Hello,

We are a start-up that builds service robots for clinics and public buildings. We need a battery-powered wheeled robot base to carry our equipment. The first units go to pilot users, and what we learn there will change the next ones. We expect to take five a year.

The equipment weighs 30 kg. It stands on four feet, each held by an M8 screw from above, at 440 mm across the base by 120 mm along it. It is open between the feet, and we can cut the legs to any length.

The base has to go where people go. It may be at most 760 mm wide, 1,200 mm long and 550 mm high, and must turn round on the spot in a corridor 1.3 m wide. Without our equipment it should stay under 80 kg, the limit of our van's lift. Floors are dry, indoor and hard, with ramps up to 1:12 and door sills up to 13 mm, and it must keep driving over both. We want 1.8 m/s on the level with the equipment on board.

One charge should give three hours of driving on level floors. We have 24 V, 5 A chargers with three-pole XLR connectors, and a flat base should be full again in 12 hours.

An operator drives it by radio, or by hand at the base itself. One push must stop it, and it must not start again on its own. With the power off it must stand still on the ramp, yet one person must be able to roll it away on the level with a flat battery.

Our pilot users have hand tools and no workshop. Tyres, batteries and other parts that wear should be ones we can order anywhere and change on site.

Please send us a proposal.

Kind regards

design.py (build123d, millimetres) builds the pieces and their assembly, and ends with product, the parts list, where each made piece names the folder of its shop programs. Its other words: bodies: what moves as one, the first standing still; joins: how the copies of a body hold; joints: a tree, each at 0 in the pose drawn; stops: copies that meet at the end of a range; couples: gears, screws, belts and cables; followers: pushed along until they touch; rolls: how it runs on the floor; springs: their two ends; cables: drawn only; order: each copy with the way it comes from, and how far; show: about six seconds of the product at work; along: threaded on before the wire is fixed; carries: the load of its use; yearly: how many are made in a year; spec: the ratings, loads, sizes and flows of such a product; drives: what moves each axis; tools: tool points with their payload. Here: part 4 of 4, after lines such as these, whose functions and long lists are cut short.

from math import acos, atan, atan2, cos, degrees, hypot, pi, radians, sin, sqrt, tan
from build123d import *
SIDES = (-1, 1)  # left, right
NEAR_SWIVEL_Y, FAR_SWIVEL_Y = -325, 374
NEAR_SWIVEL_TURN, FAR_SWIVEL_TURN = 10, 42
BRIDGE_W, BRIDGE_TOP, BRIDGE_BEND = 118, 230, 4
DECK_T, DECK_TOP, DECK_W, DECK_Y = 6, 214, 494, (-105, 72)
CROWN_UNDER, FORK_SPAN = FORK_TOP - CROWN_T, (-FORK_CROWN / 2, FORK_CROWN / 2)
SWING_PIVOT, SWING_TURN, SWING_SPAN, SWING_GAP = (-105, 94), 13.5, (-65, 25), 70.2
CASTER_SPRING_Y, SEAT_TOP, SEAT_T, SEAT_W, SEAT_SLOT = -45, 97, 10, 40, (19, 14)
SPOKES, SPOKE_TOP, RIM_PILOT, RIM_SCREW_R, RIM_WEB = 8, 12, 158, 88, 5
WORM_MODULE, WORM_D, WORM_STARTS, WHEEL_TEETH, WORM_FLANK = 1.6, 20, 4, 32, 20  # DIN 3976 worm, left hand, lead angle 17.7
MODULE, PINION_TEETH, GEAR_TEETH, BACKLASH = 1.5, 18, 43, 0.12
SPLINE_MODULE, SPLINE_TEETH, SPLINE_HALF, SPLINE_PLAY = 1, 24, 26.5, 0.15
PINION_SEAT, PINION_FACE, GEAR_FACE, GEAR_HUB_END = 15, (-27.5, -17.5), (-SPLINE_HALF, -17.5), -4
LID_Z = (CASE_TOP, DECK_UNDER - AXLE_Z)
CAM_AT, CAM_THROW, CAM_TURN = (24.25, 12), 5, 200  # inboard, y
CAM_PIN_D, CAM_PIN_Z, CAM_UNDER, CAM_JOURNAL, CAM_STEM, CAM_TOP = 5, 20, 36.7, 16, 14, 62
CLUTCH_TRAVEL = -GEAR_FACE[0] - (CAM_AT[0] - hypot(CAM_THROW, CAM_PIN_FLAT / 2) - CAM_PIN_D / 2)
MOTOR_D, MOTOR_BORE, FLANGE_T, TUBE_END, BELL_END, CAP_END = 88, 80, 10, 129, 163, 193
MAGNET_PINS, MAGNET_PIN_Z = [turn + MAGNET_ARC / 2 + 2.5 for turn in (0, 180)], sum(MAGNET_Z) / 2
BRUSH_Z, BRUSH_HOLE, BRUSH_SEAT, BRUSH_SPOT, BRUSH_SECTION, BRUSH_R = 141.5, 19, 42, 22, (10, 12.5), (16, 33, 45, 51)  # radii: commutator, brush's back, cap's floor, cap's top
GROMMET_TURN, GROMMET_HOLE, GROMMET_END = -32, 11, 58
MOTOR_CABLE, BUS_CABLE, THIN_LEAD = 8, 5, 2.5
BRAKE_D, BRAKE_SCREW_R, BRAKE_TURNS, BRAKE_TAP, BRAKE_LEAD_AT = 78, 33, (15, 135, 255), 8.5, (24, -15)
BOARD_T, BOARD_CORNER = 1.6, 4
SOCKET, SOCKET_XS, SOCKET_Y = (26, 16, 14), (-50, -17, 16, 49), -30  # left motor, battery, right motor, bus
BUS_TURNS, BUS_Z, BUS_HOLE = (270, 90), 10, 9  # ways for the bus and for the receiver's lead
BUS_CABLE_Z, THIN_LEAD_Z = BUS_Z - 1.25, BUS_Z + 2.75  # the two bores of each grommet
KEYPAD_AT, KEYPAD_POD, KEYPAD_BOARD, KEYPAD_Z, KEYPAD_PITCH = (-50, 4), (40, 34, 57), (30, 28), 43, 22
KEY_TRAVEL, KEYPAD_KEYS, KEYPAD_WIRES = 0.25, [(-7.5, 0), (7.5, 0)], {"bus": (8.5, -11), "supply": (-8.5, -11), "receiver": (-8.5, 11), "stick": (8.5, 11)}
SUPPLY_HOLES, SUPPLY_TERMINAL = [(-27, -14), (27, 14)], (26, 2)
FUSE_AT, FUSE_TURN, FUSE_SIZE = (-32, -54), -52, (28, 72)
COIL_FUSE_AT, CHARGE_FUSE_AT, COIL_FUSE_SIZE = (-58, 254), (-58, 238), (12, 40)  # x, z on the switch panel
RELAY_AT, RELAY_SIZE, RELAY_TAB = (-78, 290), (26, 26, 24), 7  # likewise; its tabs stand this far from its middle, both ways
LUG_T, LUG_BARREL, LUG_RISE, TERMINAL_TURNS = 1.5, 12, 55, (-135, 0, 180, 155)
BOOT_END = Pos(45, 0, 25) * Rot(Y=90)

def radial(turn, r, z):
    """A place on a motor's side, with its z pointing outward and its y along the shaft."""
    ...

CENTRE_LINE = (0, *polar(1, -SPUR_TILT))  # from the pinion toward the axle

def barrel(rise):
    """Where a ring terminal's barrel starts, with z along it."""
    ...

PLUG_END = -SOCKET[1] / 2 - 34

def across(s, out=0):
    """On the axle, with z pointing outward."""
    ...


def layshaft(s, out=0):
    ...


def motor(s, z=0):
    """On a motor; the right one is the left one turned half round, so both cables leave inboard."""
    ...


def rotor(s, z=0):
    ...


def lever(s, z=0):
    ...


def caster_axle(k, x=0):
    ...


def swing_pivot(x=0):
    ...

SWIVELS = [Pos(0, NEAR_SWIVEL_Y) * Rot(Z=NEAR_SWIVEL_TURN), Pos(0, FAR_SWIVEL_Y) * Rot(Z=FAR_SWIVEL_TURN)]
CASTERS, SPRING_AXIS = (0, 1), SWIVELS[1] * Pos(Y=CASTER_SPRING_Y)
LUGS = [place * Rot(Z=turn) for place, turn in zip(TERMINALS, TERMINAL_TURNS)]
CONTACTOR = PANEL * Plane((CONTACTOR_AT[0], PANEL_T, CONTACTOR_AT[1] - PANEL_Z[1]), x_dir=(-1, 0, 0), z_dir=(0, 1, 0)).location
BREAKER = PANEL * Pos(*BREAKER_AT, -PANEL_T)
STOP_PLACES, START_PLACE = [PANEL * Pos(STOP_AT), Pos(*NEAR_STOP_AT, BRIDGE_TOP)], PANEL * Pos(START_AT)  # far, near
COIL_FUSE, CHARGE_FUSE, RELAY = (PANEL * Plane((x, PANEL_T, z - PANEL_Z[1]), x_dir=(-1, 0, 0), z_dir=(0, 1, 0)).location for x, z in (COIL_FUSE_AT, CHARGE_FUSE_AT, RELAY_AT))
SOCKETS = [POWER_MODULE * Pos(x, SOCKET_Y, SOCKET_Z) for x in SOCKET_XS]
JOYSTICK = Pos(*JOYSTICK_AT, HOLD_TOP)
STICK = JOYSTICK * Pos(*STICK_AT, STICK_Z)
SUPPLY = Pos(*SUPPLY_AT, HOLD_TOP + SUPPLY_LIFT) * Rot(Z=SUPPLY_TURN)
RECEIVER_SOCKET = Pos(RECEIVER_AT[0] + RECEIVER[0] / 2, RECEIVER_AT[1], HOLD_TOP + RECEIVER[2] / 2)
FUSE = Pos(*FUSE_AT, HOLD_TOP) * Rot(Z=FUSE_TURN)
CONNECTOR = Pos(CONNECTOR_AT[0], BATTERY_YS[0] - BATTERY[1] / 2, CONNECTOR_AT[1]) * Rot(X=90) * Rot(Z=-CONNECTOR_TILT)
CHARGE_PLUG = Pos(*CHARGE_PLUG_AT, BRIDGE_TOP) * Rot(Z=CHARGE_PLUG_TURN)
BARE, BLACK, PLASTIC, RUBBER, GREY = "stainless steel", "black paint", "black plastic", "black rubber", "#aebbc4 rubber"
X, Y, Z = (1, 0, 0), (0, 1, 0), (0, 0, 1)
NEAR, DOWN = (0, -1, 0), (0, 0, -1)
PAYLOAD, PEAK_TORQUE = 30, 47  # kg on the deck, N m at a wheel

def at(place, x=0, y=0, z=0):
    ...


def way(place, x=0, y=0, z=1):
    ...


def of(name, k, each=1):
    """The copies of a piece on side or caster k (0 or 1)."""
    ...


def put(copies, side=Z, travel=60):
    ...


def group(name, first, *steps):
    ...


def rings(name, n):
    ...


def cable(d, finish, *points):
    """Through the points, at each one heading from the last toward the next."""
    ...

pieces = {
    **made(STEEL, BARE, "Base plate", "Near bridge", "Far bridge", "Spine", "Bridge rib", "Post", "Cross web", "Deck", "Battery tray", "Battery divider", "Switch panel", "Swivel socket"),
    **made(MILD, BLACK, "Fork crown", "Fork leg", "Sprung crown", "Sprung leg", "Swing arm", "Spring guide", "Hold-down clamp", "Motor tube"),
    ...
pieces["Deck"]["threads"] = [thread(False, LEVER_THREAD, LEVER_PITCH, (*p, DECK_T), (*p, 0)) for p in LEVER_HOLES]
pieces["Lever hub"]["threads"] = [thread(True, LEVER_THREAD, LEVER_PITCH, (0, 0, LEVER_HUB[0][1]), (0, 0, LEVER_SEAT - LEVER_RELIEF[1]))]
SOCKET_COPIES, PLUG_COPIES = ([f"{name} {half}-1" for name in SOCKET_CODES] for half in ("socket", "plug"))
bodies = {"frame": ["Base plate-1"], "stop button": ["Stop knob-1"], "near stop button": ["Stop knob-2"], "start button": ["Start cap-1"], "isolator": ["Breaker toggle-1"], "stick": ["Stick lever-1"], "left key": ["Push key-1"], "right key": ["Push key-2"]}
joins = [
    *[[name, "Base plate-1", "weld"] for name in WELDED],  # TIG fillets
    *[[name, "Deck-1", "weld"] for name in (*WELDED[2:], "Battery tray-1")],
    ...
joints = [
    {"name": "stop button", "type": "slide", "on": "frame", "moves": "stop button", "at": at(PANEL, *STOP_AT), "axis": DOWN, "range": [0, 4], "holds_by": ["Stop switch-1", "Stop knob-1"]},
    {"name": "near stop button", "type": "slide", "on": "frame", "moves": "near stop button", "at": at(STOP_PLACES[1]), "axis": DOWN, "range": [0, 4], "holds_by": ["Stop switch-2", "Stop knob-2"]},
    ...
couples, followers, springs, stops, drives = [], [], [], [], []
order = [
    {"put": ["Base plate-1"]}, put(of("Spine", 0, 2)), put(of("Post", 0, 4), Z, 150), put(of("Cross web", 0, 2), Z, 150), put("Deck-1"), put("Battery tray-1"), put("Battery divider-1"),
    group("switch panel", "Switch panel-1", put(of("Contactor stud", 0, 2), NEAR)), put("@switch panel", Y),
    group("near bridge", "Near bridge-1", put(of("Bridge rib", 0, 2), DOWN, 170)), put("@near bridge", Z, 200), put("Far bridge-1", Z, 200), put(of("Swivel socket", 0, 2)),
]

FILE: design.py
for k, (s, side) in enumerate(zip(SIDES, ("left", "right"))):
    n, out, inward, lid = k + 1, (s, 0, 0), (-s, 0, 0), f"{side.title()} lid-1"
    case, shaft, pinion, spindle, bell = (f"{name}-{n}" for name in ("Gear case", "Output shaft", "Pinion shaft", "Armature shaft", "End bell"))
    bodies |= {
        f"{side} wheel": [f"{name}-{n}" for name in ("Output shaft", "Tyre", "Wheel disc", "Rim ring", "Support ring", "Axle key", "Axle washer", "Axle nut", "Clutch spring")]
                         + of("Rim screw", k, SPOKES) + of("Collar", k, 2) + of("Output bearing inner", k, 2),
        f"{side} gear": of("Output gear", k),
        f"{side} pinion": [f"{name}-{n}" for name in ("Pinion shaft", "Worm wheel", "Worm wheel key", "Sleeve")] + of("Pinion bearing inner", k, 2),
        f"{side} rotor": [f"{name}-{n}" for name in ("Armature shaft", "Armature", "Worm", "Worm pin", "Seal race", "Tip bearing inner", "Front bearing inner", "Rear bearing inner", "Shaft circlip", "Brake disc")],
        f"{side} lever": [f"{name}-{n}" for name in ("Cam", "Cam seal", "Lever", "Stop pin", "Cross pin")],
    }
    joins += [[name, host, "press"] for host, names in {
        case: of("Pinion cap", k, 2) + of("Lid dowel", k, 2) + [f"Output seal-{n}", f"Output cap-{n}", f"Input seal-{n}"],
        shaft: of("Output bearing inner", k, 2) + of("Axle key", k),
        pinion: of("Pinion bearing inner", k, 2) + of("Worm wheel key", k),
        spindle: [f"{name}-{n}" for name in ("Armature", "Front bearing inner", "Rear bearing inner", "Tip bearing inner", "Seal race", "Worm pin")],
        f"Worm-{n}": of("Worm pin", k),
        bell: of("Grommet", k) + of("Timing pin", k),  # the rear and the tip bearing float in their seats
        f"Motor tube-{n}": of("Magnet pin", k, 2),
        f"Motor flange-{n}": of("Front bearing outer", k),
        f"Lever column-{n}": of("Lever bush", k),
        f"Cam-{n}": of("Cross pin", k) + of("Stop pin", k),
        f"Lever-{n}": of("Cross pin", k),
        f"Wheel disc-{n}": of("Tyre", k),  # stretched over the bead seat, and squeezed between the rim's halves
    }.items() for name in names]
    joins += [[name, f"Motor tube-{n}", "glue"] for name in of("Magnet", k, 2)] + [[name, bell, "glue"] for name in of("Brush holder", k, 2)] + [[f"Lever column-{n}", f"Lever hub-{n}", "glue"]]
    joints += [
        {"name": f"{side} wheel", "type": "hinge", "on": "frame", "moves": f"{side} wheel", "at": at(across(s)), "axis": X},
        {"name": f"{side} pinion", "type": "hinge", "on": "frame", "moves": f"{side} pinion", "at": at(layshaft(s)), "axis": X},
        {"name": f"{side} rotor", "type": "hinge", "on": "frame", "moves": f"{side} rotor", "at": at(rotor(s)), "axis": Y},
        # in drive the O-ring's friction holds the lever; in freewheel the clutch spring holds it on its stop, past centre
        {"name": f"{side} lever", "type": "hinge", "on": "frame", "moves": f"{side} lever", "at": at(lever(s, LID_Z[1])), "axis": (0, 0, -s), "range": [0, CAM_TURN], "holds_by": [f"Cam seal-{n}", lid]},
        {"name": f"{side} clutch", "type": "slide", "on": f"{side} wheel", "moves": f"{side} gear", "at": at(across(s)), "axis": out, "range": [0, CLUTCH_TRAVEL]},
    ]
    couples += [  # the output gear is in mesh until the lever slides it out
        {"follows": f"{side} pinion", "drive": f"{side} wheel", "ratio": -GEAR_TEETH / PINION_TEETH, "between": [pinion, f"Output gear-{n}"]},
        {"follows": f"{side} rotor", "drive": f"{side} pinion", "ratio": WHEEL_TEETH / WORM_STARTS, "between": [f"Worm-{n}", f"Worm wheel-{n}"]},  # listed from the wheel, though the rotor drives
    ]
    followers += [{"joint": f"{side} clutch", "between": [f"Output gear-{n}", f"Cam-{n}"], "toward": -1}]
    springs += [{"copy": f"Clutch spring-{n}", "from": [f"{side} gear", at(across(s, GEAR_HUB_END))], "to": [f"{side} wheel", at(across(s, SPLINE_HALF))]}]
    stops += [{"joint": f"{side} lever", "at": turn, "between": [f"Stop pin-{n}", lid]} for turn in (0, CAM_TURN)]
    # 1.22 N m x 19.1 x 0.86 at 17 A; the bridge limits the current to 40 A; unloaded, the motor runs at 3000 rpm
    drives += [{"joint": f"{side} wheel", "by": [of("Magnet", k, 2)[0], f"Armature-{n}"], "rated": 20, "peak": PEAK_TORQUE, "speed": 940, "brake": True}]
    both_ends = list(zip((2 * n - 1, 2 * n), (inward, out)))
    order += [
        group(f"{side} armature", spindle, put(f"Armature-{n}", NEAR, 180), put(rings("Rear", n), NEAR)),
        group(f"{side} stator", f"Motor tube-{n}", *[put(pin, way(motor(s) * radial(turn, 0, 0))) for pin, turn in zip(of("Magnet pin", k, 2), MAGNET_PINS)], put(of("Magnet", k, 2), NEAR, 120)),
        group(f"{side} bell", bell, put(f"Timing pin-{n}", inward), *[put(f"Brush holder-{m}", end) for m, end in both_ends],
              put(f"Grommet-{n}", way(motor(s) * radial(GROMMET_TURN, 0, 0)))),  # the cable is wired to the holders while the bell is open
        group(f"{side} motor", f"Motor flange-{n}", put(rings("Front", n), Y), put(f"@{side} armature", NEAR, 100), put(f"Shaft circlip-{n}", Y, 80), put(f"@{side} stator", NEAR, 190),
              put(f"Seal race-{n}", Y, 80), put(f"Worm-{n}", Y), put(f"Worm pin-{n}", X), put(rings("Tip", n), Y),
              put(f"@{side} bell", NEAR, 70), put(of("Tie bolt", k, 2), NEAR, 170),
              *[put(f"{name}-{m}", end) for m, end in both_ends for name in ("Brush", "Brush spring", "Brush cap")],
              put([f"Brake-{n}", f"Brake disc-{n}"], NEAR), put(of("Brake screw", k, 3), NEAR), put(f"Brake cap-{n}", NEAR), *[put(f"Cap screw-{m}", end) for m, end in both_ends]),
        group(f"{side} pinion shaft", pinion, put(rings("Pinion", 2 * n - 1), inward), put(f"Worm wheel key-{n}", CENTRE_LINE)),
        group(f"{side} cam", f"Cam-{n}", put(f"Stop pin-{n}", DOWN), put(f"Cam seal-{n}", DOWN)),
        group(f"{side} lid", lid, put(f"@{side} cam")),
        group(f"{side} drive", case, put(of("Lid dowel", k, 2)), put(f"Input seal-{n}", NEAR), put(f"@{side} motor", NEAR, 90), put(of("Flange screw", k, 4), NEAR, 210),
              put(f"Output gear-{n}", Z, 90), put(shaft, out, 130), put(f"Clutch spring-{n}", out, 140),
              *[put(copies, end, 120) for m, end in both_ends for copies in (f"Collar-{m}", rings("Output", m), f"Output circlip-{m}")],
              put(f"Output cap-{n}", inward), put(f"Output seal-{n}", out, 100),
              put(f"Worm wheel-{n}", Z, 80), put(f"@{side} pinion shaft", inward, 110), put(f"Sleeve-{n}", out),
              put(rings("Pinion", 2 * n), out),  # an anvil backs the shaft through the inboard bore, which is still open
              *[put(f"{name}-{m}", end) for name in ("Pinion circlip", "Pinion cap") for m, end in both_ends],
              put(f"Gasket-{n}"), put(f"@{side} lid"), put(of("Lid screw", k, 2))),
        {"put": [f"@{side} drive"], "path": [(0, 0, LID_Z[1] - CAM_TOP - 0.4), (s * 220, 0, 0)]}, put(of("Mounting screw", k, 6)), put(f"Filler plug-{n}"),
        group(f"{side} column", f"Lever hub-{n}", put(f"Lever column-{n}"), put(f"Lever bush-{n}")),
        put(f"@{side} column"), put(f"Lever-{n}", Z, 160), put(f"Cross pin-{n}", out), put(f"Support ring-{n}", out, 80), put(f"Axle key-{n}", CENTRE_LINE),
        group(f"{side} wheel", f"Wheel disc-{n}", put(f"Tyre-{n}", inward, 100), put(f"Rim ring-{n}", inward), put(of("Rim screw", k, SPOKES), inward)),
        put(f"@{side} wheel", out, 110), put(f"Axle washer-{n}", out), put(f"Axle nut-{n}", out),
    ]

for k, (end, swivel) in enumerate(zip(("near", "far"), SWIVELS)):
    n, right, left = k + 1, way(swivel, 1, 0, 0), way(swivel, -1, 0, 0)
    fork, tyre_copy = ("Fork", "Sprung")[k], ("Caster tyre-1", "Far caster tyre-1")[k]
    carrier = ("near fork", "far arm")[k]
    bodies[f"{end} fork"] = [f"{fork} crown-1", *of(f"{fork} leg", 0, 2), *[f"{name}-{n}" for name in ("Stem", "Stem spacer", "Stem washer", "Stem nut")], *of("Swivel bearing inner", k, 2)]
    bodies[carrier] = bodies.get(carrier, []) + [f"{name}-{n}" for name in ("Inner spacer", "Caster axle", "Caster nut")] + of("Outer spacer", k, 2) + of("Caster bearing inner", k, 2)
    bodies[f"{end} caster"] = [f"Caster hub-{n}", tyre_copy, *of("Caster bearing outer", k, 2)]
    joins += [[name, f"{fork} crown-1", "weld"] for name in (f"Stem-{n}", *of(f"{fork} leg", 0, 2))] + [[tyre_copy, f"Caster hub-{n}", "press"]]
    joins += [[name, f"Swivel tube-{n}", "press"] for name in of("Swivel bearing outer", k, 2)] + [[name, f"Caster hub-{n}", "press"] for name in of("Caster bearing outer", k, 2)]
    joints += [{"name": f"{end} swivel", "type": "hinge", "on": "frame", "moves": f"{end} fork", "at": at(swivel, z=BRIDGE_TOP), "axis": Z}]
    springing = []
    if end == "far":
        bodies["far fork"] += ["Spring guide-1", "Caster spring-1", "Guide washer-1", "Guide nut-1", "Pivot sleeve-1", "Pivot bolt-1", "Pivot nut-1"]
        bodies["far arm"] += ["Spring seat-1", *of("Swing arm", 0, 2), *of("Pivot bush", 0, 2)]
        joins += [["Spring guide-1", "Sprung crown-1", "weld"], *[[name, "Spring seat-1", "weld"] for name in of("Swing arm", 0, 2)], *[[f"Pivot bush-{m}", f"Swing arm-{m}", "press"] for m in (1, 2)]]
        joints += [{"name": "far spring", "type": "hinge", "on": "far fork", "moves": "far arm", "at": at(swing_pivot()), "axis": right, "range": [0, SWING_TURN]}]
        springs += [{"copy": "Caster spring-1", "from": ["far arm", at(SPRING_AXIS, z=SEAT_TOP)], "to": ["far fork", at(SPRING_AXIS, z=CROWN_UNDER)]}]
        stops += [{"joint": "far spring", "at": turn, "between": ["Spring seat-1", name]} for turn, name in ((0, "Guide washer-1"), (SWING_TURN, "Spring guide-1"))]
        order += [group("far arm", "Spring seat-1", put("Swing arm-1", left), put("Swing arm-2", right), put("Pivot bush-1", left), put("Pivot bush-2", right), put("Pivot sleeve-1", right, 80))]
        springing = [put("Spring guide-1", DOWN, 130), put("Caster spring-1", DOWN, 130), put("@far arm", DOWN), put("Pivot bolt-1", right, 100), put("Pivot nut-1", left),
                     put("Guide washer-1", DOWN), put("Guide nut-1", DOWN)]
    joints += [{"name": f"{end} caster", "type": "hinge", "on": carrier, "moves": f"{end} caster", "at": at(caster_axle(k)), "axis": right}]
    order += [
        group(f"{end} caster wheel", f"Caster hub-{n}", put(tyre_copy, right), put(rings("Caster", 2 * n - 1), left), put(f"Inner spacer-{n}", right), put(rings("Caster", 2 * n), right)),
        group(f"{end} caster", f"{fork} crown-1", put(of(f"{fork} leg", 0, 2), DOWN), put(f"Stem-{n}"), *springing, put(f"@{end} caster wheel", DOWN, 130), put(of("Outer spacer", k, 2), DOWN, 110),
              put(f"Caster axle-{n}", right, 100), put(f"Caster nut-{n}", left)),
        group(f"{end} swivel", f"Swivel tube-{n}", put(rings("Swivel", 2 * n - 1), DOWN), put(f"Stem spacer-{n}", Z, 80), put(rings("Swivel", 2 * n))),
        put(f"@{end} swivel", DOWN, 230), put(f"@{end} caster", DOWN, 230), put(f"Stem washer-{n}"), put(f"Stem nut-{n}"),
    ]

order += [
    group("power board", "Power board-1", put(SOCKET_COPIES)),
    group("power module", "Module base-1", put("Heat pad-1"), put("@power board"), put("Module cover-1"), put(of("Cover screw", 0, 4))),
    put("@power module"), *[{"put": of("Module screw", k, 2), "path": [(0, 0, -20), (s * 80, 0, 0), (0, 0, 300)]} for k, s in enumerate(SIDES)], put(PLUG_COPIES, NEAR),
    put("Relay-1", Y), put(["Stop switch-1", "Stop knob-1"], Z, 80), put("Stop nut-1", DOWN), put(["Stop switch-2", "Stop knob-2"], Z, 80), put("Stop nut-2", DOWN),
    put(["Start switch-1", "Start cap-1"], Z, 80), put("Stop nut-3", DOWN), {"put": ["Breaker-1", "Breaker toggle-1"], "path": [(0, 0, -22), (0, 70, 0)]}, put(of("Breaker screw", 0, 2)),
    put("Contactor-1", Y), put(of("Contactor nut", 0, 2), Y), put(["Coil fuse-1", "Charge fuse-1"], Y),
    put(of("Battery", 0, 2), Z, 200), put(of("Terminal guard", 0, 2)), put(["Angled lug-1", "Lug-1", "Lug-2"]), put(of("Terminal screw", 0, 3)),
    group("keypad", "Keypad board-1", *[put([f"Push button-{n}", f"Push key-{n}"]) for n in (1, 2)]),
    group("joystick top", "Joystick top-1", put(["Stick-1", "Stick lever-1"], DOWN), put(of("Stick screw", 0, 2), DOWN), put("@keypad", DOWN), put(of("Keypad screw", 0, 2), DOWN)),
    group("joystick", "Joystick base-1", put(of("Foot insert", 0, 2), DOWN), put("Bus grommet-1", NEAR), put("Bus grommet-2", Y), put("@joystick top"), put(of("Shell screw", 0, 3), DOWN)),
    group("controls", "Hold-down plate-1", put(of("Supply insert", 0, 2)), put("@joystick"), put(of("Foot screw", 0, 2), DOWN), put(of("Board spacer", 0, 2)), put("Supply board-1"), put(of("Supply screw", 0, 2)),
          put("Hold-down clamp-1"), put("Hold-down clamp-2", X)),
    put(of("Hold-down rod", 0, 2), Z, 220), {"put": of("Hold-down nut", 1, 2), "path": [(0, 0, -16), (-12, 0, 0), (0, 250, 0), (0, 0, 320)]}, put("@controls"), put(of("Hold-down nut", 0, 2)),
    put(["Fuse holder-1", "Receiver-1"]), put("Receiver plug-1", X, 12), put("Quick connector-1", NEAR), put("Quick connector-2", NEAR), put("Charge plug-1"), put(of("Tie mount", 0, 4)),
    put("Booted terminal-1"), put("Terminal screw-4"),
]

# Main rail: 24 V, 34 A rated and 80 A peak, in 10 mm2 silicone wire from the two batteries, whose link has the 100 A fuse, through the quick connector,
#   the 80 A breaker and the contactor to the bridges. The frame is on neither pole.
# Control rail: 24 V, 1 A from the breaker's battery side through the 2 A fuse and the breaker's auxiliary contact, so it dies with the breaker, whatever the motors feed back.
#   From it the power board makes 12 V, 0.5 A for the gate drivers and the bus, and 5 V, 0.02 A for the controller.
#   From the bus the keypad board makes 5 V, 0.05 A for the stick, and the supply board 5 V, 0.5 A for the receiver.
# Safe rail: 24 V, 0.75 A from the control rail through the far and the near stop button and the relay, for the coils of contactor and relay, both brakes and,
#   through a diode that lets nothing back, the bridges' precharge. The start button bridges the relay's contact, and the relay then holds itself.
#   The near stop button's lead has 2 x 0.5 mm2.
#   Control rail, safe rail, the contactor coil's return, the charger's plus and the relay's minus run in one lead of 5 x 0.75 mm2 from the switch panel to the battery plug,
#   where the relay's minus joins the battery's.
# Left and right motor, 17 A rated and 40 A peak: one H-bridge of four 100 A MOSFETs each, through its plug and four-core cable (2 x 4 and 2 x 0.5 mm2).
# Left and right brake, 0.28 A: between the safe rail and the power board's brake switch, through the thin cores of the same cables.
# Contactor, 0.17 A: between the safe rail and the power board's coil switch. The controller closes it after the precharge, and opens it on the left key,
#   a stop or loss of the radio, a flat pack, or a main rail over 30 V, at which it also shorts the motors and drops the brakes.
# Stop buttons: each breaks the safe rail, so relay and contactor open, the gate drivers shut down and both brakes close. The rail stays dead until the start button is pressed;
#   then the left key, with the stick centred, starts again.
# Stick and receiver: inputs of the keypad board, which sends speeds along the bus cable.
# Charger, 5 A: its plus is spliced through in the battery plug's boot, and goes by the 8 A fuse to the breaker's battery side, so it charges with everything off.
#   Its minus joins the battery's in the plug, and its third pole stops the drives.
RED, ORANGE, SHEATH = "#d8342c rubber", "#c8702c rubber", "#3a3f45 rubber"
PLUG_ENDS = [[at(place, 0, PLUG_END - back, SOCKET[2] / 2) for back in (0, 16)] for place in SOCKETS]
BATTERY_POLES = [[at(SOCKETS[1], x, PLUG_END - back, SOCKET[2] / 2) for back in (16, 0)] for x in (-3, 3)]  # plus on pin 1, at the left; minus on pin 2
PACK_SIDE, LOAD_SIDE = ([[at(CONNECTOR, s * x, y, 8) for x in (52, 35)] for y in (-9, 9)] for s in SIDES)
BREAKER_STUDS = [[at(BREAKER, x, 0, z) for z in (-70, -59)] for x in (-16, 16)]
CONTACTOR_STUDS = [[at(CONTACTOR, x, 0, z) for z in (70, 58)] for x in (10, -10)]
COIL_TABS = [[at(CONTACTOR, x, -13, z) for z in (64, 54)] for x in (5, -5)]
STOP_TABS, NEAR_STOP_TABS, START_TABS = ([[at(place, x, 0, z) for z in (-58, -48)] for x in (6, -6)] for place in (*STOP_PLACES, START_PLACE))
RELAY_TABS = [[at(RELAY, x, y, RELAY_SIZE[2] + z) for z in (16, 8)] for x in (RELAY_TAB, -RELAY_TAB) for y in (RELAY_TAB, -RELAY_TAB)]  # coil's plus and minus, contact's out and in
AUXILIARY_TABS = [[at(BREAKER, x, 0, z) for z in (-62, -53)] for x in (-3, 3)]
FUSE_ENDS, COIL_FUSE_ENDS, CHARGE_FUSE_ENDS = ([[at(place, s * (length / 2 + x), 0, d / 2 + 1) for x in (12, 0)] for s in SIDES]
                                               for place, (d, length) in ((FUSE, FUSE_SIZE), (COIL_FUSE, COIL_FUSE_SIZE), (CHARGE_FUSE, COIL_FUSE_SIZE)))
SAFE_LEAD = (104, 190, 238)  # where its sheath begins
STOP_LEAD = [(-84, 172, 250), (-6, -474, 194)]  # the ends of the near stop button's sheath
BRAKE_CORE = 1.5  # 0.5 mm2, thin-walled


def from_lug(n, rise=0):
    return [at(LUGS[n] * barrel(rise), z=LUG_BARREL + z) for z in (0, 10)]


def from_motor(s):
    return [at(motor(s) * radial(GROMMET_TURN, r, BRUSH_Z)) for r in (30, 44, GROMMET_END)]


def from_joystick(n, z):
    return [at(JOYSTICK * radial(BUS_TURNS[n], r, z)) for r in (38, 49, 60)]


def keypad_wire(lead):
    return at(JOYSTICK * Pos(KEYPAD_AT), *KEYPAD_WIRES[lead], KEYPAD_Z)


def round_tube(r, z, turns, climb=0):
    """Spare cable coiled round the near swivel tube."""
    return [at(Pos(0, NEAR_SWIVEL_Y) * Rot(Z=turn), r, 0, z + climb * k) for k, turn in enumerate(turns)]


cables = [
    cable(6, RUBBER, *from_lug(1), (146, -80, 402), (146, -96, 408), (100, -97, 406), (55, -99, 407), (18, -106, 418), *FUSE_ENDS[1]),
    cable(6, RED, *FUSE_ENDS[0][::-1], (-76, 8, 422), (-66, 42, 418), (-30, 62, 413), (8, 96, 413), (22, 138, 411), (80, 150, 407), (138, 134, 402), (152, 108, 399), *from_lug(2)[::-1]),
    cable(6, RED, *from_lug(0, LUG_RISE), (-110, -100, 424), (-94, -112, 426), *PACK_SIDE[0]),
    cable(7, SHEATH, at(LUGS[3] * BOOT_END), (-42, 60, 423), (-54, 25, 431), (-80, -25, 430), (-90, -75, 432), (-84, -103, 431), *PACK_SIDE[1]),
    cable(6, RED, *LOAD_SIDE[0][::-1], (55, -120, 345), (120, -130, 298), (158, -98, 250), (158, -50, 223), (158, 59, 223), (140, 150, 221), (60, 176, 219), (14, 166, 224), *BREAKER_STUDS[0]),
    cable(6, RED, *BREAKER_STUDS[1][::-1], (44, 181, 234), (62, 211, 248), (70, 213, 272), *CONTACTOR_STUDS[0]),
    cable(6, RED, *CONTACTOR_STUDS[1][::-1], (88, 222, 305), (58, 200, 372), (33, 148, 417), (26, 108, 412), (27, 50, 410), (36, 4, 410), (48, -42, 411), (50, -88, 415), (42, -115, 395),
          (43, -135, 355), (50, -185, 311), (41, -250, 282), (3, -272, 264), *BATTERY_POLES[0]),
    cable(6, RUBBER, *LOAD_SIDE[1][::-1], (35, -128, 355), (34, -160, 322), (34, -196, 296), (17, -260, 279), (7, -263, 257), *BATTERY_POLES[1]),
    cable(MOTOR_CABLE, SHEATH, *from_motor(-1), (-132, -212, 94), (-132, -165, 100), (-124, -128, 124), (-114, -140, 166), (-102, -200, 192), (-90, -275, 208), (-72, -345, 234), (-44, -382, 238),
          *round_tube(54, 236, (280, 330, 20, 65)), (-16, -264, 240), *PLUG_ENDS[0][::-1]),
    cable(MOTOR_CABLE, SHEATH, *from_motor(1), (126, -244, 182), (104, -260, 222), (72, -278, 252), (40, -264, 254), *PLUG_ENDS[2][::-1]),
    cable(BUS_CABLE, SHEATH, keypad_wire("bus"), at(JOYSTICK, -34, -4, 20), at(JOYSTICK, -8, -12, 11), *from_joystick(0, BUS_CABLE_Z), (98, -26, 420), (96, -85, 422), (72, -122, 402), (45, -140, 369),
          (-11, -165, 315), (-68, -190, 276), (-140, -215, 240), (-211, -245, 212), (-251, -296, 188), (-268, -337, 150), (-257, -373, 115), (-212, -402, 104), (-171, -435, 120), (-139, -460, 152),
          (-98, -445, 208), (-55, -415, 256), (-12, -378, 252), *round_tube(40, 247, range(330, 731, 50), 1.2), (56, -280, 256), *PLUG_ENDS[3][::-1]),
    cable(5, SHEATH, at(CHARGE_PLUG, z=6.5), at(CHARGE_PLUG, 0, 14, 9), (0, -388, 248), (30, -388, 248), (62, -418, 237), (95, -428, 195), (118, -440, 150), (118, -456, 110), (92, -482, 98),
          (70, -484, 150), (68, -462, 222), (54, -420, 246), (52, -370, 258), (54, -320, 264), (24, -272, 268), (-8, -236, 256), at(SOCKETS[1], 0, PLUG_END, SOCKET[2] - 3)),
    *[cable(2, RED, BREAKER_STUDS[0][1], (2, 148, ends[0][0][2]), *ends[0]) for ends in (COIL_FUSE_ENDS, CHARGE_FUSE_ENDS)],
    cable(2, RED, *CHARGE_FUSE_ENDS[1][::-1], (-72, 150, 234), (-30, 186, 230), (50, 200, 228), SAFE_LEAD),
    cable(2, RED, *COIL_FUSE_ENDS[1][::-1], (-70, 150, 250), (-30, 170, 244), (8, 174, 246), *AUXILIARY_TABS[0]),
    cable(2, RED, *AUXILIARY_TABS[1][::-1], (14, 182, 248), (-22, 186, 250), *STOP_TABS[0]),
    cable(2, RED, *AUXILIARY_TABS[1][::-1], (30, 178, 248), (66, 190, 244), SAFE_LEAD),
    cable(BRAKE_CORE, RED, *STOP_TABS[1][::-1], (-58, 178, 248), STOP_LEAD[0]),
    cable(4, SHEATH, STOP_LEAD[0], (-120, 158, 236), (-151, 124, 225), (-153, 59, 222), (-153, -50, 222), (-151, -104, 223), (-140, -170, 218), (-126, -240, 214), (-116, -320, 212),
          (-100, -400, 208), (-66, -448, 206), (-30, -468, 202), STOP_LEAD[1]),
    cable(BRAKE_CORE, RED, STOP_LEAD[1], (10, -476, 168), *NEAR_STOP_TABS[1]),
    cable(BRAKE_CORE, RED, STOP_LEAD[1], (8, -488, 172), (26, -490, 163), *NEAR_STOP_TABS[0]),
    cable(BRAKE_CORE, RED, STOP_LEAD[0], (-70, 166, 262), *RELAY_TABS[3]),
    cable(2, RED, *RELAY_TABS[3][::-1], (-40, 160, 264), *START_TABS[1]),
    cable(2, RED, *RELAY_TABS[2][::-1], (-36, 165, 284), (-20, 162, 264), *START_TABS[0]),
    cable(2, RED, *RELAY_TABS[2][::-1], *RELAY_TABS[0]),
    cable(2, RUBBER, *RELAY_TABS[1][::-1], (-64, 184, 262), (-34, 202, 246), (30, 204, 245), (58, 196, 254), SAFE_LEAD),
    cable(2, RED, *START_TABS[0][::-1], (-12, 170, 260), (30, 200, 254), (66, 198, 262), *COIL_TABS[0]),
    *[cable(2, finish, *tab[::-1], (88, 198, 252), SAFE_LEAD) for finish, tab in zip((RED, RUBBER), COIL_TABS)],
    cable(6, RUBBER, SAFE_LEAD, (146, 146, 230), (151, 59, 223), (151, -50, 223), (149, -104, 226), (124, -160, 240), (100, -222, 262), (50, -246, 266), (4, -236, 252), at(SOCKETS[1], 0, PLUG_END, 3)),
    cable(THIN_LEAD, ORANGE, at(RECEIVER_SOCKET, 9, -2, 5), (20, 118, 426), (48, 144, 420), at(JOYSTICK, -6, 74, THIN_LEAD_Z), *from_joystick(1, THIN_LEAD_Z)[::-1], at(JOYSTICK, -4, 16, 11), at(JOYSTICK, -32, 4, 20), keypad_wire("receiver")),
    cable(THIN_LEAD, RED, at(SUPPLY, *SUPPLY_TERMINAL, BOARD_T), at(SUPPLY, 28, 4, 14), (8, 80, 432), (16, 110, 426), at(RECEIVER_SOCKET, 9, 2, -3)),
    cable(THIN_LEAD, ORANGE, at(SUPPLY * Rot(Z=180), *SUPPLY_TERMINAL, BOARD_T), at(SUPPLY, -24, -6, 16), (15, -22, 426), (62, -22, 424), (80, -8, 422), *from_joystick(0, THIN_LEAD_Z)[::-1],
          at(JOYSTICK, -14, -16, 13), at(JOYSTICK, -30, -2, 16), keypad_wire("supply")),
    cable(THIN_LEAD, RUBBER, at(STICK, -17, 0, -14), at(JOYSTICK, -28, 8, 28), keypad_wire("stick")),
]
for s in SIDES:  # the cores inside each end bell
    inlet = at(motor(s) * radial(GROMMET_TURN, 30, BRUSH_Z))
    cables += [
        cable(3, RED, inlet, at(motor(s) * radial(-32, 25, BRUSH_Z)), at(motor(s), 21, -BRUSH_HOLE / 2, BRUSH_Z)),
        cable(3, RUBBER, inlet, *[at(motor(s) * radial(turn, 23, BRUSH_Z)) for turn in (-55, -90, -130)], at(motor(s), -21, -BRUSH_HOLE / 2, BRUSH_Z)),
        *[cable(BRAKE_CORE, RUBBER, inlet, *[at(motor(s) * Pos(BRAKE_LEAD_AT), 0, side * BRAKE_CORE / 2, z) for z in (150, 158, BELL_END + 4)]) for side in SIDES],
    ]

product = {
    "name": "Mid-wheel drive robot base",
    "yearly": 5,
    "pieces": pieces,
    "bodies": bodies,
    "joins": joins,
    "joints": joints,
    "stops": stops,
    "couples": couples,
    "followers": followers,
    "springs": springs,
    "drives": drives,
    "rolls": {"along": Y, "wheels": [["left wheel", "Tyre-1"], ["right wheel", "Tyre-2"], ["near caster", "Caster tyre-1"], ["far caster", "Far caster tyre-1"]]},
    "cables": cables,
    "order": order,
    "show": [
        {"move": {"near swivel": -NEAR_SWIVEL_TURN, "far swivel": -FAR_SWIVEL_TURN}, "seconds": 0.6},
        {"move": {"roll": -700}, "seconds": 1.8},
        {"move": {"near swivel": 180 - NEAR_SWIVEL_TURN, "far swivel": -180 - FAR_SWIVEL_TURN, "roll": -590}, "seconds": 1.2},
        {"move": {"roll": 0}, "seconds": 1.6},
        {"move": {"left lever": CAM_TURN, "right lever": CAM_TURN}, "seconds": 0.8},
    ],
    "tools": [{"on": "Deck-1", "at": (0, 0, DECK_TOP), "payload_kg": PAYLOAD}],  # the middle of the four M8 holes
    "carries": [{"on": ["Deck-1"], "newtons": 10 * PAYLOAD}],
    "spec": {"grams": 62000, "volts": 24,
             "loads": [{"joint": "left lever", "newtons": 200}, {"joint": "left wheel", "newton_metres": PEAK_TORQUE}, {"on": "Caster hub-1", "newtons": 500, "way": Z}]},  # the caster's: in a full stop
}
